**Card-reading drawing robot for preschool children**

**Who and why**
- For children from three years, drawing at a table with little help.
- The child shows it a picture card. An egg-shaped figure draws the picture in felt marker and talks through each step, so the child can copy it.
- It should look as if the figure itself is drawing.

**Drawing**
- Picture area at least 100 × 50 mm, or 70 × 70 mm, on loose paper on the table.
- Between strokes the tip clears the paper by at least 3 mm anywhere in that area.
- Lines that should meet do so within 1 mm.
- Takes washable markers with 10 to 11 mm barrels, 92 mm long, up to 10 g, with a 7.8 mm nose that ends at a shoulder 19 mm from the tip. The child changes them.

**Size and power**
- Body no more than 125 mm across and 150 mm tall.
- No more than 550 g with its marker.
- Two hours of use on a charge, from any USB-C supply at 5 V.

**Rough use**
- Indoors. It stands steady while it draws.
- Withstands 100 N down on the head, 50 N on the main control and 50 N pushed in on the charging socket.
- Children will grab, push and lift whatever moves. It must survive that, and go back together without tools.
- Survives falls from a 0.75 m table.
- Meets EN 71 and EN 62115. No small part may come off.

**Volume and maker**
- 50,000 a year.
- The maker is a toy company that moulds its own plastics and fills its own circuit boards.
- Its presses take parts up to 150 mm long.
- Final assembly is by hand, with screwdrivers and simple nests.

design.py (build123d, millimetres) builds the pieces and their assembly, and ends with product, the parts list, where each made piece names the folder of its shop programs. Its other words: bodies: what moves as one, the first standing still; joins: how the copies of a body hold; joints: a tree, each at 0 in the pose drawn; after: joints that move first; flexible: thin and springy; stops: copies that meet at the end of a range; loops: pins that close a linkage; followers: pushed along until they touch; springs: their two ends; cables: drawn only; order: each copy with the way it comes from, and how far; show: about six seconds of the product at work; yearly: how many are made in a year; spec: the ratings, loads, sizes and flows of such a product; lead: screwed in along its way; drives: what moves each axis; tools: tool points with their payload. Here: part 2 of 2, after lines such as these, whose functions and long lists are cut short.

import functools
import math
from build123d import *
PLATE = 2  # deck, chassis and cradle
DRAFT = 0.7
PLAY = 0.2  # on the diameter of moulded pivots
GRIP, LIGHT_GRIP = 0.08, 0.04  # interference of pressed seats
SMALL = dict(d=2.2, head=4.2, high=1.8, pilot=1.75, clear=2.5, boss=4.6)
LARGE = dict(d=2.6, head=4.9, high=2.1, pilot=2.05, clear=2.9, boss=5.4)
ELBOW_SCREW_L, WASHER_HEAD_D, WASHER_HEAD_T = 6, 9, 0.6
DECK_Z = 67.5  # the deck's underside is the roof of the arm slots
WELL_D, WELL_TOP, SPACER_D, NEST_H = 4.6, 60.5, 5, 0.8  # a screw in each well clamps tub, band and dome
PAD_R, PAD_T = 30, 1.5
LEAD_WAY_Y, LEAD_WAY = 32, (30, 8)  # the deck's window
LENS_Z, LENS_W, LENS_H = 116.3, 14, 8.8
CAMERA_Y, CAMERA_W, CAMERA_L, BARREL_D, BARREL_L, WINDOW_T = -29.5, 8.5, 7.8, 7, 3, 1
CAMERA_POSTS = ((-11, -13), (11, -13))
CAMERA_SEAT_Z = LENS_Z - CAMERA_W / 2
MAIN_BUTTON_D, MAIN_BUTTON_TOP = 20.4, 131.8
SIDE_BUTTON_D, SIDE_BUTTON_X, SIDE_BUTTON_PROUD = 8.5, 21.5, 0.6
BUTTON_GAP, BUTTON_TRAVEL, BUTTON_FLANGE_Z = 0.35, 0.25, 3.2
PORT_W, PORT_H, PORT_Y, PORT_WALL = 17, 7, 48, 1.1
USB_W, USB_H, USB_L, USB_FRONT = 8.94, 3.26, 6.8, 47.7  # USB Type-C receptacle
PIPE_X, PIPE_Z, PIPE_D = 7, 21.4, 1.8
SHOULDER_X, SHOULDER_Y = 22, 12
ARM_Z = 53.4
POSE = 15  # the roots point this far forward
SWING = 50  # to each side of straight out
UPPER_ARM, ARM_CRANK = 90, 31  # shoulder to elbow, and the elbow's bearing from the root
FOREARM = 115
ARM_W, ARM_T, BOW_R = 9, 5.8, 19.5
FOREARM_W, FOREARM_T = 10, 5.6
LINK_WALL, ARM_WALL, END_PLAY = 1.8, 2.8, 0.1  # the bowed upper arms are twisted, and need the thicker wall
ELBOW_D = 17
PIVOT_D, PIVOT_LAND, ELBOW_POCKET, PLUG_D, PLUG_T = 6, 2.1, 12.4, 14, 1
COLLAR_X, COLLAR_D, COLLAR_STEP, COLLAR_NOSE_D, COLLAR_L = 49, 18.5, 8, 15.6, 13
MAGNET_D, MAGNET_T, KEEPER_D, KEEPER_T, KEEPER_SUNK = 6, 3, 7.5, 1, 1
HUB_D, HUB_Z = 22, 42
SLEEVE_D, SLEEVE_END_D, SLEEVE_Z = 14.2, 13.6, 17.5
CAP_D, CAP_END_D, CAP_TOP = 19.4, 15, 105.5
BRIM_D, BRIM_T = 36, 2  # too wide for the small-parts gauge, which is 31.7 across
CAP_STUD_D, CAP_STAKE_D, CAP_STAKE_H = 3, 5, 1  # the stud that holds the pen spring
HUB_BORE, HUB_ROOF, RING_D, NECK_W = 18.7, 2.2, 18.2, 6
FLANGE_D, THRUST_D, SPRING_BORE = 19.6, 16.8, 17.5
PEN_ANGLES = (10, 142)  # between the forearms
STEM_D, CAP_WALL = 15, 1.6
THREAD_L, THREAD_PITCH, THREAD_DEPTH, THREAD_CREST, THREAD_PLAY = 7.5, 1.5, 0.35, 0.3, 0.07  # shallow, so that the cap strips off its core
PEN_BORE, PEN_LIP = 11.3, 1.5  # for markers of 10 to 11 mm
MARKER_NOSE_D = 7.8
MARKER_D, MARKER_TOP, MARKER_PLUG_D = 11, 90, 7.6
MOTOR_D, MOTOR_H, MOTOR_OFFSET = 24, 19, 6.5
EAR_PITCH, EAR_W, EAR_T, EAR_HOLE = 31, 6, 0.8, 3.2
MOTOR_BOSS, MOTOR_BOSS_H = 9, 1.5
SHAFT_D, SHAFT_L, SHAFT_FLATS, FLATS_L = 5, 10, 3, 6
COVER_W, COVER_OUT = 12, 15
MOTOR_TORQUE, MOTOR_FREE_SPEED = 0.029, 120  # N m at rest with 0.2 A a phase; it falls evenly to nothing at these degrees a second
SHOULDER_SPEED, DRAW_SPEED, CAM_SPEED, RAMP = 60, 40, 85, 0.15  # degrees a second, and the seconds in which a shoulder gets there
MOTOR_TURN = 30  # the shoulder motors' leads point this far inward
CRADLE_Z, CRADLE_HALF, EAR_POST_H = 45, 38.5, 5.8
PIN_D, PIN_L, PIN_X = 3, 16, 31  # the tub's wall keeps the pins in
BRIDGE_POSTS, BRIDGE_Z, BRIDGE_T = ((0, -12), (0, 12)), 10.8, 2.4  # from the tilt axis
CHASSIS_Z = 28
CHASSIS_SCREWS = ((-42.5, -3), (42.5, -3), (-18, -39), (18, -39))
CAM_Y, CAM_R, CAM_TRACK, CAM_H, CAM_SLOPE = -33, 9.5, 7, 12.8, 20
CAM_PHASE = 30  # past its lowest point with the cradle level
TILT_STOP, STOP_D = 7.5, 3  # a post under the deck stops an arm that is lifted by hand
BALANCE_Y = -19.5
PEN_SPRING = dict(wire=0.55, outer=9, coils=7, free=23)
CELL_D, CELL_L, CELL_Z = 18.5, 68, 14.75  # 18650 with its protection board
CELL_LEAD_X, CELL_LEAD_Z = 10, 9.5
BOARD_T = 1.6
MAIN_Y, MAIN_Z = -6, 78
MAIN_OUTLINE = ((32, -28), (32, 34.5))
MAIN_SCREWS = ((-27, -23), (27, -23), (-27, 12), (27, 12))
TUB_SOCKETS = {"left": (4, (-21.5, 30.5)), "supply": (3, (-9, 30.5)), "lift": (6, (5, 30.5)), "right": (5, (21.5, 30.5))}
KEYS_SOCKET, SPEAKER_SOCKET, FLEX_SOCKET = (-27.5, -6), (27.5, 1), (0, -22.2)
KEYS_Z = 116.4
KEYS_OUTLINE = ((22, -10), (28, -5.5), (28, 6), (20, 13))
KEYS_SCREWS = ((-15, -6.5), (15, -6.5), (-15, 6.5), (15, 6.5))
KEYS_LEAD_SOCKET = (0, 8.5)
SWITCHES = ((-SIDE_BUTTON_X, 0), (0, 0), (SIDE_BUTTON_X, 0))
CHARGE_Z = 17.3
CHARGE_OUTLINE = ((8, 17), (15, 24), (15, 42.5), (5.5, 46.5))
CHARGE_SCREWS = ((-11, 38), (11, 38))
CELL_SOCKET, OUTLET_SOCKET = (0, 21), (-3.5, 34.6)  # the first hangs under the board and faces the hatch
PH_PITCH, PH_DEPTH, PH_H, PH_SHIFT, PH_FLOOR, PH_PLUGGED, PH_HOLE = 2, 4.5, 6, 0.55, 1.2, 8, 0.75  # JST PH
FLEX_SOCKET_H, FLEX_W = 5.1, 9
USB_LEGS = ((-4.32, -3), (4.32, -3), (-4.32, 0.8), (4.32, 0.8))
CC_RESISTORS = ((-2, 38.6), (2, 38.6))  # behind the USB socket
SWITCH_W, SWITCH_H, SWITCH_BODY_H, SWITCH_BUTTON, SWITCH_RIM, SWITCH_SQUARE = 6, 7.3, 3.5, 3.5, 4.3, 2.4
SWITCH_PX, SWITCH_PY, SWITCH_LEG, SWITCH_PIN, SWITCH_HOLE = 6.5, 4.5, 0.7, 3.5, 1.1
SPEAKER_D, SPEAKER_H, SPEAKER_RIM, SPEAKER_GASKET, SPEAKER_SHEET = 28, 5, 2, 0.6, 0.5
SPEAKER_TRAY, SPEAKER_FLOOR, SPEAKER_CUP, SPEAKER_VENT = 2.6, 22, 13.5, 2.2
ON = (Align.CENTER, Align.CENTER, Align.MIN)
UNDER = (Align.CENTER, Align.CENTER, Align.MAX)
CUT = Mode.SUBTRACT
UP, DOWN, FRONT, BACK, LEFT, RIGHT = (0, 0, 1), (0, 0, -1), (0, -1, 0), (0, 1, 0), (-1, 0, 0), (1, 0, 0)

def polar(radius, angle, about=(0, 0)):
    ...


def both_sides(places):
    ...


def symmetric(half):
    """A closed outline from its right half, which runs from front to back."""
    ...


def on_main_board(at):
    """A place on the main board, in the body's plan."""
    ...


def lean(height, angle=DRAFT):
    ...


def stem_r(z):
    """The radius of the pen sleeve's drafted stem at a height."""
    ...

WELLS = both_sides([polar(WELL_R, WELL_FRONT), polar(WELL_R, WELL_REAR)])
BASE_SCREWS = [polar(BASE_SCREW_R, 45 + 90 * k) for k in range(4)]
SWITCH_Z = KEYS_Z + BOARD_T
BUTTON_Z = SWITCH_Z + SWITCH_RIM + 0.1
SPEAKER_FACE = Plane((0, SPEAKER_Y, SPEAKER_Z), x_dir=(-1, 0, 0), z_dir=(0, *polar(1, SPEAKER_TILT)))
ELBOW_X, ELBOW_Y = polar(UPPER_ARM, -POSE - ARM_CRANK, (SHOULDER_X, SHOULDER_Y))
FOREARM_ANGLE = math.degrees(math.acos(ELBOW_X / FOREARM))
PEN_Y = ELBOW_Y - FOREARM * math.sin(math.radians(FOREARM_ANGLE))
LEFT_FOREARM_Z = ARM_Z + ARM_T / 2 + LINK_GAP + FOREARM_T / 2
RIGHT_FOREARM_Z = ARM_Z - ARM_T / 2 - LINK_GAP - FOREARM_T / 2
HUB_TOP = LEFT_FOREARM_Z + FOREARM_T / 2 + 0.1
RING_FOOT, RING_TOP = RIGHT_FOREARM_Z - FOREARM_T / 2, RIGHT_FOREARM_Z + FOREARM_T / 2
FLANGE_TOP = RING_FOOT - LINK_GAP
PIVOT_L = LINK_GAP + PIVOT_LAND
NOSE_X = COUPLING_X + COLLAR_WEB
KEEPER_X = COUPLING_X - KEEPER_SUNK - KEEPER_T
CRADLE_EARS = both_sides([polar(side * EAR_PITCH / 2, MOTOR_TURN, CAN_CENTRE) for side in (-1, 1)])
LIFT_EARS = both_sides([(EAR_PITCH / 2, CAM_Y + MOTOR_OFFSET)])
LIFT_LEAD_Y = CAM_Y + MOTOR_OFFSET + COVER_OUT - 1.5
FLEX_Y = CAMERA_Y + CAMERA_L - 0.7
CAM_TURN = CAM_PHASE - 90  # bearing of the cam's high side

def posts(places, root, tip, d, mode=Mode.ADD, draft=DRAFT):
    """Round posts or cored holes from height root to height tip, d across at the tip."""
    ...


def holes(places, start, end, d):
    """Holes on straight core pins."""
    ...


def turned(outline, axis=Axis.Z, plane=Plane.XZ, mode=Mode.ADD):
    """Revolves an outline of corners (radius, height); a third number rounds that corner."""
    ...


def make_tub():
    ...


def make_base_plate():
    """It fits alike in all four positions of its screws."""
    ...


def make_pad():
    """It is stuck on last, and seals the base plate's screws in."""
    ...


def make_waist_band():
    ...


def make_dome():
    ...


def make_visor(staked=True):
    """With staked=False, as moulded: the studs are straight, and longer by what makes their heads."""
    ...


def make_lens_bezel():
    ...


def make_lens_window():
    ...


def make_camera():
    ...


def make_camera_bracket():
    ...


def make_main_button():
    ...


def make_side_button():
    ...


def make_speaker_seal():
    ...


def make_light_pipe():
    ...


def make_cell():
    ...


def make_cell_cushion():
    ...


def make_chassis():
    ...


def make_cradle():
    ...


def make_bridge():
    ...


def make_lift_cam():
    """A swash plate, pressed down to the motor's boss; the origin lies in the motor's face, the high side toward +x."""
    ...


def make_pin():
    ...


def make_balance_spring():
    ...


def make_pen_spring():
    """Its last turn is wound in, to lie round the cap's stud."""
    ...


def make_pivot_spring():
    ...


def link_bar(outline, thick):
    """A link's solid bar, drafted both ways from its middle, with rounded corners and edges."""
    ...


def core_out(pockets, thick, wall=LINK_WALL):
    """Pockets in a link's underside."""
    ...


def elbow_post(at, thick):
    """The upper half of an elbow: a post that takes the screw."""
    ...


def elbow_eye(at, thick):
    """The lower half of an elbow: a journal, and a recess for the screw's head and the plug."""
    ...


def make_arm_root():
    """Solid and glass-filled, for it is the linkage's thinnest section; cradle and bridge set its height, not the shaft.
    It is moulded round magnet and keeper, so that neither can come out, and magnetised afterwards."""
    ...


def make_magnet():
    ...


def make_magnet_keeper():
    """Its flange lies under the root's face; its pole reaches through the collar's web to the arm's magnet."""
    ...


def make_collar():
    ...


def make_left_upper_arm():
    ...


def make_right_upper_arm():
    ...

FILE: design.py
def forearm_pockets(end):
    start, count = ELBOW_D / 2 - 0.7, 4
    pitch = (end - start) / count
    with BuildSketch() as pockets:
        with Locations(((start + end) / 2, 0)), GridLocations(pitch, 0, count, 1):
            RectangleRounded(pitch - 1.1, FOREARM_W - 2 * LINK_WALL, 1)
    return pockets.sketch


def hub_window(grow=0):
    """What the right forearm's neck sweeps, about the pen, with the left forearm toward -x."""
    first, last = 180 - PEN_ANGLES[1], 180 - PEN_ANGLES[0]
    middle = (first + last) / 2
    apex = polar(-(NECK_W / 2 + grow) / math.sin(math.radians(last - middle)), middle)
    return [apex, polar(30, first, apex), polar(40, middle, apex), polar(30, last, apex)]


def make_left_forearm():
    """The sleeve's flange stops on a shoulder in the hub's skirt. Only the roof is cemented, and the spring's room lies between it and the turning ring."""
    hub, top, foot = (FOREARM, 0), HUB_TOP - LEFT_FOREARM_Z, HUB_Z - LEFT_FOREARM_Z
    over_ring = RING_TOP + 0.3 - LEFT_FOREARM_Z
    with BuildSketch() as outline:
        Circle(ELBOW_D / 2)
        Rectangle(FOREARM - 5, FOREARM_W, align=(Align.MIN, Align.CENTER))
    with BuildPart() as forearm:
        add(link_bar(outline.sketch, FOREARM_T))
        turned([(0, foot), (HUB_D / 2 - lean(foot, 0.55), foot, 0.4), (HUB_D / 2, 0), (HUB_D / 2 - lean(top), top, 0.4), (0, top)],
               Axis((*hub, 0), (0, 0, 1)), Plane((*hub, 0), x_dir=(0, 1, 0), z_dir=(1, 0, 0)))
        core_out(forearm_pockets(FOREARM - HUB_D / 2), FOREARM_T)
        elbow_post((0, 0), FOREARM_T)
        posts([hub], foot, FLANGE_TOP - LEFT_FOREARM_Z, FLANGE_D + 0.1, CUT)
        posts([hub], foot, over_ring, HUB_BORE - 0.1, CUT, draft=0.55)
        posts([hub], foot, top - HUB_ROOF, SPRING_BORE, CUT, draft=0.55)
        holes([hub], foot, top, 2 * stem_r(HUB_TOP - HUB_ROOF) + 0.1)
        posts([hub], top - HUB_ROOF, top - HUB_ROOF + 0.3, 2 * stem_r(HUB_TOP - HUB_ROOF) + 0.1, CUT, draft=30)
        with BuildSketch(Plane((*hub, foot))):
            Polygon(*hub_window(0.2), align=None)
            Circle(HUB_D, mode=Mode.INTERSECT)
        extrude(amount=over_ring - foot, taper=DRAFT, mode=CUT)
    return forearm.part


def make_right_forearm():
    hub, neck = (FOREARM, 0), FOREARM - HUB_D / 2 - 1
    with BuildSketch() as outline:
        Circle(ELBOW_D / 2)
        half = [(0, FOREARM_W / 2), (neck - 10, FOREARM_W / 2), (neck, NECK_W / 2), (FOREARM, NECK_W / 2)]
        Polygon(*[(x, -y) for x, y in half], *half[::-1], align=None)
        with Locations(hub):
            Circle(RING_D / 2)
    with BuildSketch() as neck_pocket:
        Polygon((neck - 10, -3.1), (neck + 1, -1.1), (neck + 1, 1.1), (neck - 10, 3.1), align=None)
    with BuildPart() as forearm:
        add(link_bar(outline.sketch, FOREARM_T))
        core_out(forearm_pockets(neck - 10.6), FOREARM_T)
        core_out(neck_pocket.sketch, FOREARM_T)
        elbow_eye((0, 0), FOREARM_T)
        for mouth in (-FOREARM_T / 2, FOREARM_T / 2):
            posts([hub], mouth, 0, 2 * stem_r(RIGHT_FOREARM_Z) + PLAY, CUT)
    return forearm.part


def make_elbow_plug():
    with BuildPart() as plug:
        Cylinder(PLUG_D / 2, PLUG_T, align=ON)
    return plug.part


# Pen holder; sleeve and marker have their origin at the tip

def thread(crest_r, side, z, turns):
    """A right-hand ridge with 45 degree flanks, outside (side 1) or inside (-1), that starts at height z."""
    deep, half = THREAD_DEPTH + 0.15, THREAD_CREST / 2
    root_r = crest_r - side * deep
    with BuildPart() as ridge:
        with BuildLine() as path:
            Helix(THREAD_PITCH, THREAD_PITCH * turns, crest_r, center=(0, 0, z))
        with BuildSketch(Plane.XZ):
            Polygon((crest_r, z - half), (crest_r, z + half), (root_r, z + half + deep), (root_r, z - half - deep), align=None)
        sweep(path=path.line, is_frenet=True)
    return ridge.part.rotate(Axis.Z, 45)


def make_pen_sleeve():
    top, lip, core = HUB_TOP + THREAD_L, SLEEVE_Z + PEN_LIP, STEM_D / 2 - THREAD_DEPTH
    with BuildPart() as sleeve:
        with BuildSketch(Plane.XY.offset(HUB_Z)):  # the flange's tongue fills the foot of the hub's window and keys it
            Polygon(*hub_window(), align=None)
            Circle(HUB_D / 2 - 0.2, mode=Mode.INTERSECT)
            Circle(FLANGE_D / 2)
        extrude(amount=FLANGE_TOP - HUB_Z)
        turned([(0, SLEEVE_Z), (SLEEVE_END_D / 2, SLEEVE_Z, 1), (SLEEVE_D / 2, HUB_Z), (THRUST_D / 2, HUB_Z), (THRUST_D / 2, RING_FOOT), (stem_r(RING_FOOT), RING_FOOT),
                (stem_r(HUB_TOP), HUB_TOP), (core, HUB_TOP), (core, top - 0.2), (core - 0.2, top), (0, top)])
        add(thread(STEM_D / 2, 1, HUB_TOP + THREAD_PITCH, 3.25))
        posts([(0, 0)], top, lip, PEN_BORE, CUT, draft=0.55)
        holes([(0, 0)], SLEEVE_Z, lip, MARKER_NOSE_D + 0.3)
    return sleeve.part


def make_pen_cap(staked=True):
    """With staked=False, as moulded: the stud is straight, and longer by what makes its head."""
    high, spare = CAP_TOP - HUB_TOP, CAP_STAKE_H * (CAP_STAKE_D / CAP_STUD_D) ** 2
    roof, bore = high - CAP_WALL, STEM_D / 2 + THREAD_PLAY
    under_ridge = THREAD_CREST + THREAD_DEPTH - THREAD_PLAY + 0.02  # its ridge bears on the underside of the sleeve's
    with BuildPart() as cap:
        turned([(STEM_D / 2 + 0.4, 0), (CAP_D / 2, 0), (CAP_END_D / 2, high - BRIM_T, 1.3), (BRIM_D / 2, high - BRIM_T, 0.8), (BRIM_D / 2, high, 0.8), (0, high), (0, roof),
                (CAP_END_D / 2 - CAP_WALL, roof), (bore - lean(THREAD_L / 2), THREAD_L), (bore + lean(THREAD_L / 2), 0.3)])
        seat = roof - PEN_SPRING["wire"]
        posts([(0, 0)], roof, seat, CAP_STUD_D)
        with Locations((0, 0, seat)):
            Cylinder((CAP_STAKE_D if staked else CAP_STUD_D) / 2, CAP_STAKE_H if staked else spare, align=UNDER)
        add(thread(bore - THREAD_DEPTH, -1, 2 * THREAD_PITCH - under_ridge, 2.25))
    return cap.part


def make_marker():
    shoulder, nose = SLEEVE_Z + PEN_LIP, MARKER_NOSE_D / 2
    with BuildPart() as marker:
        turned([(0, 0), (0.3, 0), (0.9, 0.5), (1.4, 2.5, 4), (1.7, 6.8), (2.4, 6.8), (2.6, 12.5), (nose, 14.2), (nose, shoulder), (MARKER_D / 2, shoulder),
                (MARKER_D / 2, MARKER_TOP), (MARKER_PLUG_D / 2, MARKER_TOP), (MARKER_PLUG_D / 2, MARKER_TOP + 2, 0.5), (0, MARKER_TOP + 2)])
    return marker.part


# Bought units

def make_stepper_case():
    with BuildPart() as case:
        with Locations((0, -MOTOR_OFFSET, -MOTOR_H)):
            Cylinder(MOTOR_D / 2, MOTOR_H, align=ON)
        fillet(case.edges().group_by(Axis.Z)[0], 0.8)
        with BuildSketch(Plane.XY.offset(-EAR_T)):
            with Locations((0, -MOTOR_OFFSET)):
                SlotOverall(EAR_PITCH + EAR_W, EAR_W)
        extrude(amount=EAR_T)
        Cylinder(MOTOR_BOSS / 2, MOTOR_BOSS_H, align=ON)
        holes(both_sides([(EAR_PITCH / 2, -MOTOR_OFFSET)]), -EAR_T, 0, EAR_HOLE)
        Cylinder(SHAFT_D / 2 + 0.05, 12, mode=CUT)  # the shaft's bearing
    return case.part


def make_stepper_cover():
    with BuildPart() as cover:
        with Locations((0, -MOTOR_OFFSET - COVER_OUT, 2 - MOTOR_H)):
            Box(COVER_W, COVER_OUT, MOTOR_H - 3.5, align=(Align.CENTER, Align.MIN, Align.MIN))
        fillet(cover.edges().filter_by(Axis.Z), 1)
        holes([(0, -MOTOR_OFFSET)], -MOTOR_H, 0, MOTOR_D)
    return cover.part


def make_stepper_shaft():
    with BuildPart() as shaft:
        with Locations((0, 0, -5.5)):
            Cylinder(SHAFT_D / 2, SHAFT_L + 5.5, align=ON)
        chamfer(shaft.edges().sort_by(Axis.Z)[-1], 0.3)
        with Locations(*[(0, side * (SHAFT_FLATS + SHAFT_D) / 2, SHAFT_L) for side in (-1, 1)]):
            Box(SHAFT_D, SHAFT_D, FLATS_L, align=UNDER, mode=CUT)
    return shaft.part


def make_screw(size, length):
    """Pan-head thread-forming screw with a cross recess."""
    r, head, high = size["d"] / 2, size["head"] / 2, size["high"]
    with BuildPart() as screw:
        turned([(0, -length), (0.2 * r, -length), (r, 1.6 * r - length), (r, 0), (head, 0), (head, high, 0.5 * high), (0, high)])
        for angle in (0, 90):
            with BuildSketch(Plane.XZ.rotated((0, 0, angle))):
                Polygon((-r, high), (-0.3 * r, 0.3 * high), (0.3 * r, 0.3 * high), (r, high), align=None)
            extrude(amount=0.25, both=True, mode=CUT)
    return screw.part


def make_elbow_screw():
    """Thread-forming screw whose head has its washer formed on."""
    with BuildPart() as screw:
        add(make_screw({**LARGE, "high": 1.9}, ELBOW_SCREW_L))
        Cylinder(WASHER_HEAD_D / 2, WASHER_HEAD_T, align=ON)
    return screw.part


def make_switch_body():
    side, pin = SWITCH_W / 2, SWITCH_PX / 2
    leg = [(side - 0.3, 1), (pin - 0.15, 1), (pin - 0.15, -SWITCH_PIN), (pin + 0.15, -SWITCH_PIN), (pin + 0.15, 1.3), (side - 0.3, 1.3)]
    with BuildPart() as body:
        Box(SWITCH_W, SWITCH_W, SWITCH_BODY_H, align=ON)
        holes([(0, 0)], SWITCH_BODY_H - 0.8 - BUTTON_TRAVEL, SWITCH_BODY_H, SWITCH_BUTTON + 0.2)
        for y in (-SWITCH_PY / 2, SWITCH_PY / 2):
            with BuildSketch(Plane.XZ.offset(y)):
                Polygon(*leg, align=None)
                mirror(about=Plane.YZ)
            extrude(amount=SWITCH_LEG / 2, both=True)
    return body.part


def make_switch_button():
    with BuildPart() as button:
        with Locations((0, 0, SWITCH_RIM)):
            Cylinder(SWITCH_BUTTON / 2, SWITCH_RIM - SWITCH_BODY_H + 0.8, align=UNDER)
            Box(SWITCH_SQUARE, SWITCH_SQUARE, SWITCH_H - SWITCH_RIM, align=ON)
    return button.part


def make_speaker_basket():
    edge, floor, face = SPEAKER_D / 2 - SPEAKER_RIM - 0.8, SPEAKER_FLOOR / 2, -SPEAKER_GASKET
    back = -SPEAKER_TRAY - SPEAKER_SHEET
    with BuildPart() as basket:
        turned([(0, -SPEAKER_H), (SPEAKER_CUP / 2, -SPEAKER_H, 0.5), (SPEAKER_CUP / 2, back), (floor + 0.4, back), (edge + 0.5, face - SPEAKER_SHEET),
                (SPEAKER_D / 2, face - SPEAKER_SHEET), (SPEAKER_D / 2, 0), (SPEAKER_D / 2 - SPEAKER_RIM, 0), (SPEAKER_D / 2 - SPEAKER_RIM, face), (edge, face),
                (floor, -SPEAKER_TRAY), (0, -SPEAKER_TRAY)])
        with PolarLocations((SPEAKER_CUP + SPEAKER_FLOOR) / 4, 6):
            Cylinder(SPEAKER_VENT / 2, 2 * SPEAKER_H, mode=CUT)
        with Locations((0, -(SPEAKER_CUP + SPEAKER_FLOOR) / 4, back)):  # solder pads
            Box(5, 3.6, 0.6, align=UNDER)
    return basket.part


def make_speaker_cone():
    edge, face, low = SPEAKER_D / 2 - SPEAKER_RIM, -SPEAKER_GASKET, 0.6 - SPEAKER_TRAY
    line = [(0, low + 1.2), (2.5, low + 0.9), (5, low), (edge - 2.8, face), (edge - 1.8, face + 0.2), (edge - 0.8, face), (edge - 0.02, face)]
    with BuildPart() as cone:
        turned([*line, *[(r, z + 0.25) for r, z in reversed(line)]])
    return cone.part


def ph_pins(ways, at=(0, 0), angle=0):
    return [polar(PH_PITCH * (k - (ways - 1) / 2), angle, at) for k in range(ways)]


def ph_plug(ways, shrink=0):
    """JST PH housing, as it sits in a top-entry socket whose pins stand on the x axis."""
    with BuildPart() as plug:
        with Locations((0, -PH_SHIFT, PH_FLOOR)):
            Box(PH_PITCH * ways + 0.9 - shrink, PH_DEPTH - 1 - shrink, PH_PLUGGED - PH_FLOOR, align=ON)
        with Locations((0, PH_DEPTH / 2 - PH_SHIFT - 0.25, PH_FLOOR)):  # the key
            Box(PH_PITCH * ways - 2, 0.5 + 2 * shrink, PH_H - PH_FLOOR, align=ON)
        with Locations((0, -PH_SHIFT, PH_PLUGGED)):  # the grip
            Box(PH_PITCH * ways + 1.8, PH_DEPTH - 1, 0.8, align=UNDER)
    return plug.part


def ph_socket(ways):
    with BuildPart() as socket:
        with Locations((0, -PH_SHIFT)):
            Box(PH_PITCH * ways + 1.9, PH_DEPTH, PH_H, align=ON)
        add(ph_plug(ways, LIGHT_GRIP), mode=CUT)
        with Locations(*[(x, y, -3.4) for x, y in ph_pins(ways)]):
            Box(0.5, 0.5, 3.9, align=ON)
    return socket.part


def make_flex_socket():
    with BuildPart() as socket:
        Box(10.2, 3, FLEX_SOCKET_H, align=ON)
        with Locations((0, 0, FLEX_SOCKET_H)):
            Box(9.1, 0.5, 3.5, align=UNDER, mode=CUT)
    return socket.part


def make_usb_socket():
    """USB Type-C receptacle; the mouth is 8.34 x 2.56 and opens toward +y."""
    with BuildPart() as socket:
        with BuildSketch(Plane.XZ.offset(-USB_L / 2)):
            with Locations((0, USB_H / 2)):
                SlotOverall(USB_W, USB_H)
        extrude(amount=USB_L)
        with BuildSketch(Plane.XZ.offset(-USB_L / 2)):
            with Locations((0, USB_H / 2)):
                SlotOverall(8.34, 2.56)
                Rectangle(6.7, 0.7, mode=CUT)
        extrude(amount=6.2, mode=CUT)
        with Locations(*[(x, y, USB_H / 2) for x, y in USB_LEGS]):
            Box(0.28, 0.7, USB_H / 2 + 1, align=UNDER)
    return socket.part


def make_resistor():
    """Chip resistor 0805."""
    with BuildPart() as resistor:
        Box(2, 1.25, 0.5, align=ON)
    return resistor.part


# Circuit boards, with the holes for their screws and for the parts that are pieces of their own

def bare_board(half, screws, sockets):
    with BuildPart() as board:
        with BuildSketch():
            Polygon(*symmetric(half), align=None)
        extrude(amount=BOARD_T)
        holes(screws, 0, BOARD_T, SMALL["clear"])
        holes([pin for socket in sockets for pin in ph_pins(*socket)], 0, BOARD_T, PH_HOLE)
    return board.part


def make_main_board():
    return bare_board(MAIN_OUTLINE, MAIN_SCREWS, [*TUB_SOCKETS.values(), (4, KEYS_SOCKET, 90), (2, SPEAKER_SOCKET, -90)])


def make_button_board():
    with BuildPart() as board:
        add(bare_board(KEYS_OUTLINE, KEYS_SCREWS, [(4, KEYS_LEAD_SOCKET)]))
        with Locations(*SWITCHES), GridLocations(SWITCH_PX, SWITCH_PY, 2, 2):
            Hole(SWITCH_HOLE / 2)
    return board.part


def make_charging_board():
    with BuildPart() as board:
        add(bare_board(CHARGE_OUTLINE, CHARGE_SCREWS, [(3, CELL_SOCKET), (3, OUTLET_SOCKET)]))
        with BuildSketch():
            with Locations((0, USB_FRONT - USB_L / 2)), Locations(*USB_LEGS):
                SlotOverall(1.2, 0.6, rotation=90)
        extrude(amount=BOARD_T, mode=CUT)
    return board.part


# Motion

def shoulder_turns(x, y):
    """The two shoulders' angles, counted from the pose, that put the pen on x, y."""
    def forward(out):
        reach = math.hypot(out - SHOULDER_X, SHOULDER_Y - y)
        spread = math.acos((UPPER_ARM ** 2 + reach ** 2 - FOREARM ** 2) / (2 * UPPER_ARM * reach))
        return math.degrees(math.atan2(SHOULDER_Y - y, out - SHOULDER_X) - spread) - ARM_CRANK - POSE
    return {"left shoulder": round(forward(-x), 2), "right shoulder": round(-forward(x), 2)}


def strokes(speed, *points):
    """From point to point, with the time to start and to stop."""
    turns = [shoulder_turns(*point) for point in points]
    return [{"move": to, "seconds": round(max(abs(to[name] - start[name]) for name in to) / speed + RAMP, 2), "steady": True}
            for start, to in zip(turns, turns[1:])]


def motor_torque(speed):
    return round(MOTOR_TORQUE * (1 - speed / MOTOR_FREE_SPEED), 4)


def pen(up):
    return {"move": {"lift cam": 60 * up}, "seconds": 0.75, "steady": True}


if __name__ == "__main__":
    FLIP = Rot(180, 0, 0)
    ALONG_X = Rot(0, 90, 0)
    ALONG_Y = Rot(-90, 0, 0)
    tilt_axis = Pos(0, SHOULDER_Y, CRADLE_Z)
    left_root = Pos(-SHOULDER_X, SHOULDER_Y, ARM_Z) * Rot(0, 0, 180 + POSE)
    right_root = Pos(SHOULDER_X, SHOULDER_Y, ARM_Z) * Rot(0, 0, -POSE)
    roots = (left_root, right_root)
    left_forearm = Pos(-ELBOW_X, ELBOW_Y, LEFT_FOREARM_Z) * Rot(0, 0, -FOREARM_ANGLE)
    right_forearm = Pos(ELBOW_X, ELBOW_Y, RIGHT_FOREARM_Z) * Rot(0, 0, 180 + FOREARM_ANGLE)
    tip = Pos(0, PEN_Y, 0) * Rot(0, 0, -FOREARM_ANGLE)
    post_ends = (Pos(-ELBOW_X, ELBOW_Y, LEFT_FOREARM_Z - FOREARM_T / 2 - PIVOT_L), Pos(ELBOW_X, ELBOW_Y, ARM_Z - ARM_T / 2 - PIVOT_L))
    eye_feet = (Pos(-ELBOW_X, ELBOW_Y, ARM_Z - ARM_T / 2), Pos(ELBOW_X, ELBOW_Y, RIGHT_FOREARM_Z - FOREARM_T / 2))
    cam = Pos(0, CAM_Y, CHASSIS_Z) * Rot(0, 0, CAM_TURN)
    motors = [*[tilt_axis * Pos(side * SHOULDER_X, 0) * Rot(0, 0, 180 + side * MOTOR_TURN) for side in (-1, 1)], Pos(0, CAM_Y, CHASSIS_Z) * Rot(0, 0, 180)]
    shafts = [*[root * Pos(0, 0, CRADLE_Z - ARM_Z) for root in roots], cam]
    lens = Pos(0, CAMERA_Y, LENS_Z)
    speaker = Location(SPEAKER_FACE) * Rot(0, 0, 180)
    main_top, charge_top = Pos(0, MAIN_Y, MAIN_Z + BOARD_T), Pos(0, 0, CHARGE_Z + BOARD_T)
    tub_ways = {name: main_top * Pos(*at) for name, (ways, at) in TUB_SOCKETS.items()}
    speaker_way, cell_way = main_top * Pos(*SPEAKER_SOCKET) * Rot(0, 0, -90), Pos(*CELL_SOCKET, CHARGE_Z) * FLIP
    three_ways = [tub_ways["supply"], charge_top * Pos(*OUTLET_SOCKET)]
    four_ways = [tub_ways["left"], main_top * Pos(*KEYS_SOCKET) * Rot(0, 0, 90), Pos(*KEYS_LEAD_SOCKET, KEYS_Z) * FLIP]

    short_screw, base_screw, body_screw = make_screw(SMALL, 6.5), make_screw(SMALL, 9.5), make_screw(SMALL, 19)
    stout_screw, frame_screw = make_screw(LARGE, 6), make_screw(LARGE, 8)
    case, cover, shaft = make_stepper_case(), make_stepper_cover(), make_stepper_shaft()
    root, collar, magnet, keeper = make_arm_root(), make_collar(), make_magnet(), make_magnet_keeper()
    elbow_screw, plug, pin, side_button = make_elbow_screw(), make_elbow_plug(), make_pin(), make_side_button()
    switch_body, switch_button, resistor = make_switch_body(), make_switch_button(), make_resistor()
    socket_3, plug_3, socket_4, plug_4 = ph_socket(3), ph_plug(3), ph_socket(4), ph_plug(4)

    assembly = Compound(children=[
        Pos() * make_tub(),  # Tub-1
        Pos() * make_base_plate(),  # Base plate-1
        Pos() * make_pad(),  # Pad-1
        *[Pos(*at, PAD_T + PLATE) * FLIP * base_screw for at in BASE_SCREWS],  # Base screw
        Pos() * make_waist_band(),  # Waist band-1
        *[Pos(*at, WELL_TOP - PLATE) * FLIP * body_screw for at in WELLS],  # Body screw
        Pos() * make_dome(),  # Dome-1
        Pos() * make_visor(),  # Visor-1
        lens * make_lens_bezel(),  # Lens bezel-1
        lens * Rot(90, 0, 0) * make_lens_window(),  # Lens window-1
        lens * make_camera(),  # Camera-1
        lens * make_camera_bracket(),  # Camera bracket-1
        *[Pos(*at, CAMERA_SEAT_Z - PLATE) * FLIP * short_screw for at in CAMERA_POSTS],  # Camera screw
        Pos(0, 0, BUTTON_Z) * make_main_button(),  # Main button-1
        *[Rot(0, 0, angle) * Pos(SIDE_BUTTON_X, 0, BUTTON_Z) * side_button for angle in (180, 0)],  # Side button
        Pos(0, 0, KEYS_Z) * make_button_board(),  # Button board-1
        *[Pos(*at, SWITCH_Z) * switch_body for at in SWITCHES],  # Tactile switch body
        *[Pos(*at, SWITCH_Z) * switch_button for at in SWITCHES],  # Tactile switch button
        *[Pos(*at, KEYS_Z) * FLIP * short_screw for at in KEYS_SCREWS],  # Button board screw
        Pos(0, MAIN_Y, MAIN_Z) * make_main_board(),  # Main board-1
        *[main_top * Pos(*at) * short_screw for at in MAIN_SCREWS],  # Main board screw
        main_top * Pos(*FLEX_SOCKET) * make_flex_socket(),  # Flex socket-1
        speaker_way * ph_socket(2),  # Two-way socket-1
        speaker_way * ph_plug(2),  # Two-way plug-1
        *[place * socket_3 for place in three_ways],  # Three-way socket
        *[place * plug_3 for place in three_ways],  # Three-way plug
        *[place * socket_4 for place in four_ways],  # Four-way socket
        *[place * plug_4 for place in four_ways],  # Four-way plug
        tub_ways["right"] * ph_socket(5),  # Five-way socket-1
        tub_ways["right"] * ph_plug(5),  # Five-way plug-1
        tub_ways["lift"] * ph_socket(6),  # Six-way socket-1
        tub_ways["lift"] * ph_plug(6),  # Six-way plug-1
        speaker * make_speaker_basket(),  # Speaker basket-1
        speaker * make_speaker_cone(),  # Speaker cone-1
        speaker * make_speaker_seal(),  # Speaker seal-1
        Pos(0, 0, CHARGE_Z) * make_charging_board(),  # Charging board-1
        *[charge_top * Pos(*at) * short_screw for at in CHARGE_SCREWS],  # Charging board screw
        charge_top * Pos(0, USB_FRONT - USB_L / 2) * make_usb_socket(),  # USB socket-1
        *[charge_top * Pos(*at) * resistor for at in CC_RESISTORS],  # CC resistor
        cell_way * ph_socket(3),  # Cell socket-1
        cell_way * ph_plug(3),  # Cell plug-1
        Pos(PIPE_X, PORT_Y - PORT_WALL, PIPE_Z) * ALONG_Y * make_light_pipe(),  # Light pipe-1
        Pos(0, 0, CELL_Z) * make_cell(),  # Cell-1
        Pos(0, 0, PAD_T + PLATE) * make_cell_cushion(),  # Cell cushion-1
        Pos() * make_chassis(),  # Chassis-1
        *[Pos(*at, CHASSIS_Z + PLATE) * frame_screw for at in CHASSIS_SCREWS],  # Chassis screw
        *[place * case for place in motors],  # Stepper case
        *[place * cover for place in motors],  # Stepper cover
        *[place * shaft for place in shafts],  # Stepper shaft
        *[tilt_axis * Pos(*at, -EAR_T) * FLIP * stout_screw for at in CRADLE_EARS],  # Shoulder motor screw
        *[Pos(*at, CHASSIS_Z - EAR_T) * FLIP * stout_screw for at in LIFT_EARS],  # Lift motor screw
        cam * make_lift_cam(),  # Lift cam-1
        Pos(0, BALANCE_Y, CHASSIS_Z + PLATE) * make_balance_spring(),  # Balance spring-1
        tilt_axis * make_cradle(),  # Cradle-1
        *[tilt_axis * Rot(0, 0, angle) * Pos(PIN_X + 1.5, 0) * ALONG_X * pin for angle in (180, 0)],  # Tilt pin
        tilt_axis * make_bridge(),  # Bridge-1
        *[tilt_axis * Pos(*at, BRIDGE_Z + BRIDGE_T) * frame_screw for at in BRIDGE_POSTS],  # Bridge screw
        *[place * root for place in roots],  # Arm root
        *[place * Pos(KEEPER_X - MAGNET_T, 0) * ALONG_X * magnet for place in roots],  # Root magnet
        *[place * Pos(KEEPER_X, 0) * ALONG_X * keeper for place in roots],  # Magnet keeper
        *[place * Pos(COLLAR_X, 0) * ALONG_X * collar for place in roots],  # Collar
        *[place * Pos(NOSE_X, 0) * ALONG_X * magnet for place in roots],  # Arm magnet
        left_root * make_left_upper_arm(),  # Left upper arm-1
        right_root * make_right_upper_arm(),  # Right upper arm-1
        left_forearm * make_left_forearm(),  # Left forearm-1
        right_forearm * make_right_forearm(),  # Right forearm-1
        *[place * FLIP * elbow_screw for place in post_ends],  # Elbow screw
        *[place * plug for place in eye_feet],  # Elbow plug
        tip * make_pen_sleeve(),  # Pen sleeve-1
        tip * Pos(0, 0, RING_TOP) * make_pivot_spring(),  # Pivot spring-1
        tip * make_marker(),  # Marker-1
        tip * Pos(0, 0, MARKER_TOP) * make_pen_spring(),  # Pen spring-1
        tip * Pos(0, 0, HUB_TOP) * make_pen_cap(),  # Pen cap-1
    ])


def made(name, material="ABS", finish="white plastic", **more):
    return {name: {"folder": name.lower().replace(" ", "_"), "material": material, "finish": finish, **more}}


def copies(name, count):
    return [f"{name}-{k + 1}" for k in range(count)]


def put(names, way, travel):
    return {"put": [names] if isinstance(names, str) else names, "from": list(way), "travel": travel}


def lead(colours, *spots):
    """Wires side by side through (body, place, direction, step from wire to wire) spots."""
    def wire(shift):
        return [[body, [round(v + shift * w, 2) for v, w in zip(at, step)], list(way)] for body, at, way, step in spots]
    return [{"d": WIRE_D, "finish": f"{colour} rubber", "through": wire(k - (len(colours) - 1) / 2)} for k, colour in enumerate(colours)]


def up_to_main_board(name, x, wires):
    """From behind the cradle up through the deck at x, over the main board's edge, and down into the first ways of a socket."""
    ways, at = TUB_SOCKETS[name]
    plug_x, plug_y = on_main_board(at)
    plug_x -= PH_PITCH * (ways - len(wires)) / 2
    return [("frame", (x, 42, 40), UP, RIGHT), ("frame", (x, 38, 55), (0, -0.4, 0.9), RIGHT), ("frame", (x, LEAD_WAY_Y + 1, DECK_Z + 1), UP, RIGHT),
            ("frame", ((x + plug_x) / 2, LEAD_WAY_Y, PLUG_TOP - 2), UP, RIGHT), ("frame", (plug_x, plug_y + 3.5, PLUG_TOP + 5), FRONT, (1.5, 0, 0)),
            ("frame", (plug_x, plug_y - PH_SHIFT, PLUG_TOP), DOWN, PLUG_X)]


def motor_lead(side, name):
    """From a shoulder motor's cover to its socket; the bow behind the cradle takes up the tilt."""
    out, across = (*polar(1, 90 + side * MOTOR_TURN), 0), (*polar(1, side * MOTOR_TURN), 0)
    cover = polar(MOTOR_OFFSET + COVER_OUT, 90 + side * MOTOR_TURN, (side * SHOULDER_X, SHOULDER_Y))
    return lead(MOTOR_WIRES, ("cradle", (*cover, CRADLE_Z - 14), out, across), *up_to_main_board(name, side * 10.5, MOTOR_WIRES))


LEFT_OUT, RIGHT_OUT = (*polar(1, 180 + POSE), 0), (*polar(1, -POSE), 0)
WIRE_D, FLEX_T = 0.9, 0.3
PLUG_X, PLUG_Y = (PH_PITCH, 0, 0), (0, PH_PITCH, 0)

PLUG_TOP = MAIN_Z + BOARD_T + PH_PLUGGED
MOTOR_WIRES = ("blue", "yellow", "pink", "orange")  # from way 1 of the plug: coil A on ways 1 and 2, coil B on 3 and 4, each on one H-bridge
SUPPLY_WIRES = ("red", "white", "black")
PH_KINDS = {"Two-way": (2, 1), "Three-way": (3, 2), "Four-way": (4, 3), "Five-way": (5, 1), "Six-way": (6, 1), "Cell": (3, 1)}  # ways, copies
ON_MAIN_BOARD = ("Two-way socket-1", "Three-way socket-1", "Four-way socket-1", "Four-way socket-2", "Five-way socket-1", "Six-way socket-1", "Flex socket-1")
ON_CHARGING_BOARD = ("Three-way socket-2", "USB socket-1", "CC resistor-1", "CC resistor-2")
ARMS = ((1, "Left upper arm-1", LEFT_OUT), (2, "Right upper arm-1", RIGHT_OUT))
STEPPER = "geared stepper motor 24BYJ48, bipolar, 5 V 0.2 A a phase, 1:64, can 24 mm, shaft 5 mm"
SWITCH = "tactile switch 6 x 6 x 7.3, through-hole, square head, 3.2 N"
SPEAKER = "small loudspeaker 28 x 5, 8 ohm, 0.5 W"
BUTTONS = {"power button": (1, "Side button-1"), "draw button": (2, "Main button-1"), "volume button": (3, "Side button-2")}
HOUSE = ((0, PEN_Y), (40, PEN_Y), (40, -105), (0, -85), (-40, -105), (-40, PEN_Y), (0, PEN_Y))
EAVES = ((-15, -105), (15, -105))
SCREWS = {"2.2x6.5": ("Camera", "Button board", "Main board", "Charging board"), "2.2x9.5": ("Base",), "2.2x19": ("Body",),
          "2.6x6": ("Shoulder motor", "Lift motor"), "2.6x8": ("Chassis", "Bridge")}

product = {
    "name": "Card-reading drawing robot",
    "yearly": 50000,
    "pieces": {
        **made("Tub"), **made("Base plate"), **made("Waist band"), **made("Dome"),
        **made("Pad", "rubber EPDM", "dark grey rubber"),
        **made("Visor", "PC", "#0a0a0c plastic", set=True),
        **made("Lens bezel", finish="black plastic"), **made("Lens window", "acrylic", "clear"), **made("Camera bracket", finish="black plastic"),
        **made("Main button", finish="#23252b plastic"), **made("Side button", finish="#23252b plastic"),
        **made("Light pipe", "PC", "clear"),
        **made("Main board", "FR4", "green"), **made("Button board", "FR4", "green"), **made("Charging board", "FR4", "green"),
        **made("Cell cushion", "foam", "black foam"), **made("Speaker seal", "foam", "black foam"),
        **made("Chassis"), **made("Cradle"), **made("Bridge"), **made("Lift cam", "acetal (POM)"),
        **made("Balance spring", "stainless steel 304", "stainless steel"), **made("Pen spring", "stainless steel 304", "stainless steel"),
        **made("Pivot spring", "stainless steel 304", "stainless steel"),
        **made("Arm root", "PBT-GF30"), **made("Magnet keeper", "cold-heading steel C10C", "nickel"), **made("Collar", finish="black plastic"),
        **made("Left upper arm"), **made("Right upper arm"), **made("Left forearm"), **made("Right forearm"), **made("Elbow plug"),
        **made("Pen sleeve"), **made("Pen cap", "PP", set=True),
        **{f"{use} screw": {"bought": f"TAPPING {size}"} for size, uses in SCREWS.items() for use in uses},
        "Tilt pin": {"bought": "ISO2338 3x16"},
        "Root magnet": {"bought": "MAGNET 6x3"},
        "Arm magnet": {"bought": "MAGNET 6x3"},
        "Elbow screw": {"bought": "washer-head thread-forming screw 2.6 x 6, head 9, zinc steel", "material": "mild steel", "finish": "zinc steel", "grams": 0.65,
                        "threads": [{"male": True, "d": LARGE["d"], "pitch": -1.1, "from": [0, 0, 0], "to": [0, 0, -ELBOW_SCREW_L]}]},
        "Stepper case": {"bought": STEPPER, "material": "zinc steel", "finish": "zinc steel", "grams": 27},
        "Stepper cover": {"bought": STEPPER, "material": "abs", "finish": "blue plastic", "grams": 1},
        "Stepper shaft": {"bought": STEPPER, "material": "brass", "finish": "brass", "grams": 2},
        "Cell": {"bought": "lithium-ion cell 18650, 3.7 V 2000 mAh, sleeved, with protection board, thermistor and lead", "material": "steel", "finish": "blue plastic", "grams": 46},
        "Camera": {"bought": "VGA camera module GC032A, fixed focus, serial output, 3.3 V 0.1 W, with 8-way flex", "material": "pc", "finish": "black plastic", "grams": 1},
        "Marker": {"bought": "felt-tip marker 11 x 92, washable ink", "material": "pp", "finish": "black plastic", "grams": 6},
        "Speaker basket": {"bought": SPEAKER, "material": "zinc steel", "finish": "zinc steel", "grams": 5.3},
        "Speaker cone": {"bought": SPEAKER, "material": "paper or polyester film", "finish": "black", "grams": 0.16, "flexible": True},
        "Tactile switch body": {"bought": SWITCH, "material": "pa6", "finish": "black plastic", "grams": 0.25},
        "Tactile switch button": {"bought": SWITCH, "material": "pom", "finish": "grey plastic", "grams": 0.055},
        "CC resistor": {"bought": "chip resistor 0805, 5.1 kohm, 1 %", "material": "FR4", "finish": "black plastic", "grams": 0.005},
        "USB socket": {"bought": "USB Type-C receptacle, 6 pins, 5 V 3 A, through-hole shell", "material": "stainless steel", "finish": "stainless steel", "grams": 0.6},
        "Flex socket": {"bought": "FFC socket, 8 ways, 1 mm, top entry", "material": "pa6", "finish": "black plastic", "grams": 0.3},
        **{f"{kind} socket": {"bought": f"JST PH header B{ways}B-PH-K, 2 A", "material": "pa6", "finish": "ivory plastic", "grams": round(0.05 * ways + 0.05, 2)}
           for kind, (ways, count) in PH_KINDS.items()},
        **{f"{kind} plug": {"bought": f"JST PH plug PHR-{ways}, crimped on its lead", "material": "pa6", "finish": "ivory plastic", "grams": round(0.05 * ways, 2)}
           for kind, (ways, count) in PH_KINDS.items()},
    },
    "bodies": {
        "frame": ["Tub-1"],
        "cam": ["Stepper shaft-3", "Lift cam-1"],
        "cradle": ["Cradle-1", "Bridge-1", *copies("Bridge screw", 2), *copies("Tilt pin", 2), *copies("Stepper case", 2), *copies("Stepper cover", 2),
                   *copies("Shoulder motor screw", 4)],
        "left arm": ["Stepper shaft-1", "Arm root-1", "Root magnet-1", "Magnet keeper-1", "Collar-1", "Arm magnet-1", "Left upper arm-1", "Elbow plug-1"],
        "right arm": ["Stepper shaft-2", "Arm root-2", "Root magnet-2", "Magnet keeper-2", "Collar-2", "Arm magnet-2", "Right upper arm-1", "Elbow screw-2"],
        "left forearm": ["Left forearm-1", "Elbow screw-1", "Pen sleeve-1", "Pivot spring-1", "Marker-1", "Pen spring-1", "Pen cap-1"],
        "right forearm": ["Right forearm-1", "Elbow plug-2"],
        **{name: [f"Tactile switch button-{k}", cap] for name, (k, cap) in BUTTONS.items()},
    },
    "joins": [
        ["Pad-1", "Base plate-1", "glue"], ["Cell cushion-1", "Base plate-1", "glue"], ["Speaker seal-1", "Speaker basket-1", "glue"], ["Light pipe-1", "Tub-1", "glue"],
        ["Visor-1", "Dome-1", "stake"], ["Lens bezel-1", "Camera-1", "glue"], ["Camera-1", "Camera bracket-1", "glue"],
        *[[f"Tactile switch body-{k}", "Button board-1", "solder"] for k, cap in BUTTONS.values()],
        *[[cap, f"Tactile switch button-{k}", "press"] for k, cap in BUTTONS.values()],
        *[[socket, "Main board-1", "solder"] for socket in ON_MAIN_BOARD],
        *[[socket, "Charging board-1", "solder"] for socket in (*ON_CHARGING_BOARD, "Cell socket-1")],
        ["Four-way socket-3", "Button board-1", "solder"],
        *[[f"{kind} plug-{k + 1}", f"{kind} socket-{k + 1}", "press"] for kind, (ways, count) in PH_KINDS.items() for k in range(count)],
        ["Lift cam-1", "Stepper shaft-3", "press"],
        # Each pair of N42 magnets pulls with about 6 N: over twice what the linkage's weight asks, and it lets go at about 2 N on the elbow.
        # The left pair has its north poles outward, the right pair its south poles, so that a linkage offered back to front is repelled.
        *[join for k, arm, out in ARMS for join in (
            [f"Tilt pin-{k}", "Cradle-1", "press"], [f"Arm root-{k}", f"Stepper shaft-{k}", "press"],
            [f"Root magnet-{k}", f"Magnet keeper-{k}", "glue"], [f"Arm root-{k}", f"Magnet keeper-{k}", "overmould"], [f"Arm root-{k}", f"Root magnet-{k}", "overmould"],
            [f"Collar-{k}", arm, "glue"], [f"Arm magnet-{k}", f"Magnet keeper-{k}", "magnet"])],
        # The linkage is cemented shut, so that no small part comes off; it is changed whole, at the couplings.
        ["Elbow plug-1", "Left upper arm-1", "glue"], ["Elbow plug-2", "Right forearm-1", "glue"], ["Pen sleeve-1", "Left forearm-1", "glue"],
        ["Pen cap-1", "Pen spring-1", "stake"],  # the cap's stud is headed over the spring's last turn
    ],
    "joints": [
        {"name": "lift cam", "type": "hinge", "on": "frame", "moves": "cam", "at": [0, CAM_Y, CHASSIS_Z], "axis": UP, "range": [-CAM_PHASE, 180 - CAM_PHASE]},
        # Cam track, journals, elbows and pen pivot run in silicone grease.
        {"name": "tilt", "type": "hinge", "on": "frame", "moves": "cradle", "at": [0, SHOULDER_Y, CRADLE_Z], "axis": LEFT, "range": [-0.5, TILT_STOP]},
        # A root goes fully back only with the other one forward, or the pen would meet the body. The field is 120 x 60 mm, or 80 x 80 mm.
        {"name": "left shoulder", "type": "hinge", "on": "cradle", "moves": "left arm", "at": [-SHOULDER_X, SHOULDER_Y, ARM_Z], "axis": UP,
         "range": [-SWING - POSE, SWING - POSE], "after": {"right shoulder": POSE - SWING}},
        {"name": "right shoulder", "type": "hinge", "on": "cradle", "moves": "right arm", "at": [SHOULDER_X, SHOULDER_Y, ARM_Z], "axis": UP,
         "range": [POSE - SWING, POSE + SWING], "after": {"left shoulder": SWING - POSE}},
        # The elbows have no stops: their ranges are what the closed linkage uses, 30 to 153 degrees between the links
        {"name": "left elbow", "type": "hinge", "on": "left arm", "moves": "left forearm", "at": [-ELBOW_X, ELBOW_Y, ARM_Z + ARM_T / 2], "axis": UP, "range": [-64, 59]},
        {"name": "right elbow", "type": "hinge", "on": "right arm", "moves": "right forearm", "at": [ELBOW_X, ELBOW_Y, ARM_Z - ARM_T / 2], "axis": UP, "range": [-59, 64]},
        *[{"name": name, "type": "slide", "on": "frame", "moves": name, "at": [*SWITCHES[k - 1], SWITCH_Z + SWITCH_H], "axis": DOWN, "range": [0, BUTTON_TRAVEL]}
          for name, (k, cap) in BUTTONS.items()],
    ],
    "stops": [{"joint": "lift cam", "at": -CAM_PHASE, "between": ["Lift cam-1", "Chassis-1"]},
              {"joint": "tilt", "at": TILT_STOP, "between": ["Cradle-1", "Waist band-1"]},
              *[{"joint": name, "at": BUTTON_TRAVEL, "between": [cap, "Button board-1"]} for name, (k, cap) in BUTTONS.items()]],
    "loops": [{"between": ["left forearm", "right forearm"], "at": [0, PEN_Y, RIGHT_FOREARM_Z], "axis": UP}],
    "followers": [{"joint": "tilt", "between": ["Cradle-1", "Lift cam-1"], "toward": -1}],
    "springs": [{"copy": "Balance spring-1", "from": ["frame", [0, BALANCE_Y, CHASSIS_Z + PLATE]], "to": ["cradle", [0, BALANCE_Y, CRADLE_Z]]},
                {"copy": "Pivot spring-1", "from": ["right forearm", [0, PEN_Y, RING_TOP]], "to": ["left forearm", [0, PEN_Y, HUB_TOP - HUB_ROOF]]}],
    # Rated is what a motor gives at the speed named. With 10 g at the tip, friction and starting ask 9 N mm of a shoulder, of 14.5; drawing asks 9, of 19.
    "drives": [{"joint": joint, "by": [f"Stepper case-{k}", f"Stepper shaft-{k}"], "rated": motor_torque(speed), "peak": MOTOR_TORQUE, "speed": speed}
               for k, joint, speed in ((1, "left shoulder", SHOULDER_SPEED), (2, "right shoulder", SHOULDER_SPEED), (3, "lift cam", CAM_SPEED))],
    "tools": [{"on": "Marker-1", "at": [0, PEN_Y, 0], "payload_kg": 0.01}],
    # Rails: USB 5 V, called up by 5.1 kohm from each CC contact to ground -> charger, 0.5 A (charging board) -> protected cell, 3.7 V 2000 mAh -> fuse, 2 A -> supply lead, 1.6 A at most -> power latch (main board).
    #   The power button closes the latch and the processor holds it; switched off, or after a watchdog reset, nothing behind it is live.
    #   5 V, 0.8 A: step-up converter, for the three H-bridge drivers (each bears 1.5 A). 3.3 V, 0.2 A: regulator, for processor, flash and camera.
    # Left, right and lift motor: an HR8833 dual H-bridge each, four-core leads to the sockets on the main board. No brakes or encoders: the axes home against their stops,
    #   and the gears' backlash is stepped out at each reversal.
    #   Sense resistors hold a shoulder to 0.13 A a phase, 0.9 W, and its can under 70 C if it never rests; it gets its full 0.2 A only for seconds, to home.
    #   The shoulders and the lift take turns, and a resting motor is held by its gears: 5 W at most, 2 W on average.
    # Cell thermistor: the supply lead's third core, to the processor, which rests the motors from 45 C.
    # Camera: 8-way flex to the processor's serial port. Speaker: PAM8302A on the latched rail, two-core lead.
    # Buttons: four-core lead to three inputs; draw/pause and power also pull the drivers' sleep line low, past the processor.
    "cables": [
        *motor_lead(-1, "left"),
        *motor_lead(1, "right"),
        *lead(MOTOR_WIRES, ("frame", (0, LIFT_LEAD_Y, CHASSIS_Z - 1.5), UP, RIGHT), ("frame", (0, LIFT_LEAD_Y, CHASSIS_Z + PLATE), UP, RIGHT),
              ("frame", (0, -6, 37), BACK, RIGHT), ("frame", (0, 6, 36), BACK, RIGHT), ("frame", (1, 32, 33), BACK, RIGHT), *up_to_main_board("lift", 2.5, MOTOR_WIRES)),
        *lead(SUPPLY_WIRES, ("frame", (CELL_LEAD_X, math.sqrt((CELL_D / 2) ** 2 - (CELL_Z - CELL_LEAD_Z) ** 2), CELL_LEAD_Z), BACK, LEFT),
              ("frame", (CELL_LEAD_X, 14, CELL_LEAD_Z), BACK, LEFT), ("frame", (CELL_LEAD_X, 24, 11), BACK, LEFT), ("frame", (5, 30, 9.5), LEFT, FRONT),
              ("frame", (0, 25.5, 5.5), FRONT, (1.5, 0, 0)), ("frame", (CELL_SOCKET[0], CELL_SOCKET[1] + PH_SHIFT, CHARGE_Z - PH_PLUGGED), UP, PLUG_X)),
        *lead(SUPPLY_WIRES, ("frame", (OUTLET_SOCKET[0], OUTLET_SOCKET[1] - PH_SHIFT, CHARGE_Z + BOARD_T + PH_PLUGGED), UP, PLUG_X),
              *up_to_main_board("supply", OUTLET_SOCKET[0], SUPPLY_WIRES)),
        # The button lead and the camera's flex lie in loops: they are plugged in with the dome lying beside the body.
        *lead(("black", "white", "green", "grey"), ("frame", (KEYS_LEAD_SOCKET[0], KEYS_LEAD_SOCKET[1] + PH_SHIFT, KEYS_Z - PH_PLUGGED), DOWN, PLUG_X),
              ("frame", (0, 17, 104), BACK, RIGHT), ("frame", (14, 27, 104), RIGHT, FRONT), ("frame", (30, 10, 104), FRONT, LEFT), ("frame", (18, -6, 104), LEFT, BACK),
              ("frame", (-18, -9, 104), LEFT, BACK), ("frame", (KEYS_SOCKET[0] + PH_SHIFT, KEYS_SOCKET[1] + MAIN_Y, PLUG_TOP), DOWN, PLUG_Y)),
        *lead(("black", "red"), ("frame", tuple(SPEAKER_FACE.from_local_coords((0, (SPEAKER_CUP + SPEAKER_FLOOR) / 4, -SPEAKER_TRAY - 1.1))), FRONT, PLUG_X),
              ("frame", (16, 16, 98), (0.6, -0.8, 0), (0.8, 0.6, 0)), ("frame", (SPEAKER_SOCKET[0] - PH_SHIFT, SPEAKER_SOCKET[1] + MAIN_Y, PLUG_TOP), DOWN, PLUG_Y)),
        {"d": FLEX_T, "finish": "orange plastic", "through": [["frame", list(at), list(way)] for at, way in (
            ((0, FLEX_Y, CAMERA_SEAT_Z), DOWN), ((0, FLEX_Y, CAMERA_SEAT_Z - 3), DOWN), ((0, -13, 99), BACK), ((0, 14, 99), BACK), ((0, 19, 94), DOWN), ((0, 14, 89), FRONT),
            ((0, -22, 90), FRONT), ((*on_main_board(FLEX_SOCKET), MAIN_Z + BOARD_T + FLEX_SOCKET_H), DOWN))]},
    ],
    "order": [
        {"group": "camera", "steps": [
            {"put": ["Lens bezel-1"]}, put("Lens window-1", BACK, 10), put("Camera-1", BACK, 10), put("Camera bracket-1", DOWN, 15)]},
        {"group": "keys", "steps": [
            {"put": ["Button board-1"]}, *[put([f"Tactile switch body-{k}", f"Tactile switch button-{k}"], UP, 10) for k in (1, 2, 3)],
            put("Four-way socket-3", DOWN, 10), put(["Main button-1", *copies("Side button", 2)], UP, 15)]},
        {"group": "dome", "steps": [
            {"put": ["Dome-1"]}, put("Visor-1", UP, 60), put("@keys", DOWN, 70), put(copies("Button board screw", 4), DOWN, 55),
            put("@camera", DOWN, 60), put(copies("Camera screw", 2), DOWN, 50), put("Four-way plug-3", DOWN, 50)]},
        {"group": "controller", "steps": [{"put": ["Main board-1"]}, put(list(ON_MAIN_BOARD), UP, 10)]},
        {"group": "band", "steps": [{"put": ["Waist band-1"]}, put("@controller", UP, 35), put(copies("Main board screw", 4), UP, 30)]},
        {"group": "speaker", "steps": [{"put": ["Speaker basket-1", "Speaker cone-1"]}, put("Speaker seal-1", SPEAKER_FACE.z_dir, 10)]},
        # Keeper and magnet are cemented together, and the root is moulded over them.
        *[{"group": f"root {k}", "steps": [{"put": [f"Magnet keeper-{k}"]}, *[put(name, [-v for v in out], 15) for name in (f"Root magnet-{k}", f"Arm root-{k}")]]}
          for k, arm, out in ARMS],
        {"group": "cradle", "steps": [
            {"put": ["Cradle-1"]}, *[put([f"Stepper case-{k}", f"Stepper cover-{k}", f"Stepper shaft-{k}"], DOWN, 20) for k in (1, 2)],
            put(copies("Shoulder motor screw", 4), DOWN, 30), put("@root 1", UP, 20), put("@root 2", UP, 20), put("Bridge-1", UP, 15), put(copies("Bridge screw", 2), UP, 15)]},
        {"group": "mechanism", "steps": [
            {"put": ["Chassis-1"]}, put(["Stepper case-3", "Stepper cover-3", "Stepper shaft-3"], DOWN, 20), put(copies("Lift motor screw", 2), DOWN, 30),
            put("Lift cam-1", UP, 20), put("Balance spring-1", UP, 20), put("@cradle", UP, 30), put("Tilt pin-1", LEFT, 20), put("Tilt pin-2", RIGHT, 20)]},
        {"group": "charger", "steps": [{"put": ["Charging board-1"]}, put(list(ON_CHARGING_BOARD), UP, 10), put("Cell socket-1", DOWN, 10)]},
        {"group": "base", "steps": [{"put": ["Base plate-1"]}, put("Cell cushion-1", UP, 10)]},
        {"group": "cap", "steps": [{"put": ["Pen spring-1"]}, put("Pen cap-1", UP, 45)]},
        *[{"group": f"upper arm {k}", "steps": [{"put": [arm]}, *[put(name, [-v for v in out], 15) for name in (f"Arm magnet-{k}", f"Collar-{k}")]]}
          for k, arm, out in ARMS],
        # The linkage is built upside down in a nest, so that screws and plugs go in from above.
        {"group": "linkage", "steps": [
            {"put": ["Left forearm-1"]}, put("Pivot spring-1", DOWN, 25), put("@upper arm 1", DOWN, 15), put("@upper arm 2", DOWN, 15), put("Right forearm-1", DOWN, 15),
            put("Pen sleeve-1", DOWN, 35), put(copies("Elbow screw", 2), DOWN, 15), put(copies("Elbow plug", 2), DOWN, 10),
            put("Marker-1", UP, 80), {"put": ["@cap"], "path": [[0, 0, THREAD_L], [0, 0, 45]], "lead": THREAD_PITCH, "at": [0, PEN_Y, HUB_TOP]}]},
        {"put": ["Tub-1"]}, {"put": ["Light pipe-1"], "path": [[0, -6, 0], [0, 0, 50]]},
        {"put": ["@charger"], "path": [[0, -3, 0], [0, 0, 55]]}, put(copies("Charging board screw", 2), UP, 55),
        put("Three-way plug-2", UP, 50), put("@mechanism", UP, 60), put(copies("Chassis screw", 4), UP, 45),
        # The band goes on with the leads standing through its window, and every plug is pushed down in the open before the dome shuts the body.
        put("@band", UP, 25), put(["Four-way plug-1", "Three-way plug-1", "Six-way plug-1", "Five-way plug-1"], UP, 15),
        put("@speaker", UP, 30), put(["Two-way plug-1", "Four-way plug-2"], UP, 25), put("@dome", UP, 45), put(copies("Body screw", 4), DOWN, 75),
        put("Cell-1", DOWN, 30), put("Cell plug-1", DOWN, 20), put("@base", DOWN, 20), put(copies("Base screw", 4), DOWN, 15), put("Pad-1", DOWN, 10),
        # The finished linkage is spread at its pivots, and its collars are let on to the roots.
        put("@linkage", FRONT, 60),
    ],
    "show": [
        {"move": {"draw button": BUTTON_TRAVEL}, "seconds": 0.1}, {"move": {"draw button": 0}, "seconds": 0.1},
        *strokes(DRAW_SPEED, *HOUSE), pen(1), *strokes(SHOULDER_SPEED, HOUSE[-1], EAVES[0]), pen(0), *strokes(DRAW_SPEED, *EAVES),
    ],
    "spec": {"grams": 460,
             "volts": 3.7, "watts": 5, "run_hours": 2, "size": [None, None, MAIN_BUTTON_TOP],
             "loads": [{"on": "Main button-1", "newtons": 50, "way": list(DOWN)},
                       {"on": "Dome-1", "newtons": 100, "way": list(DOWN)},
                       {"on": "USB socket-1", "newtons": 50, "way": list(FRONT)}]},
}
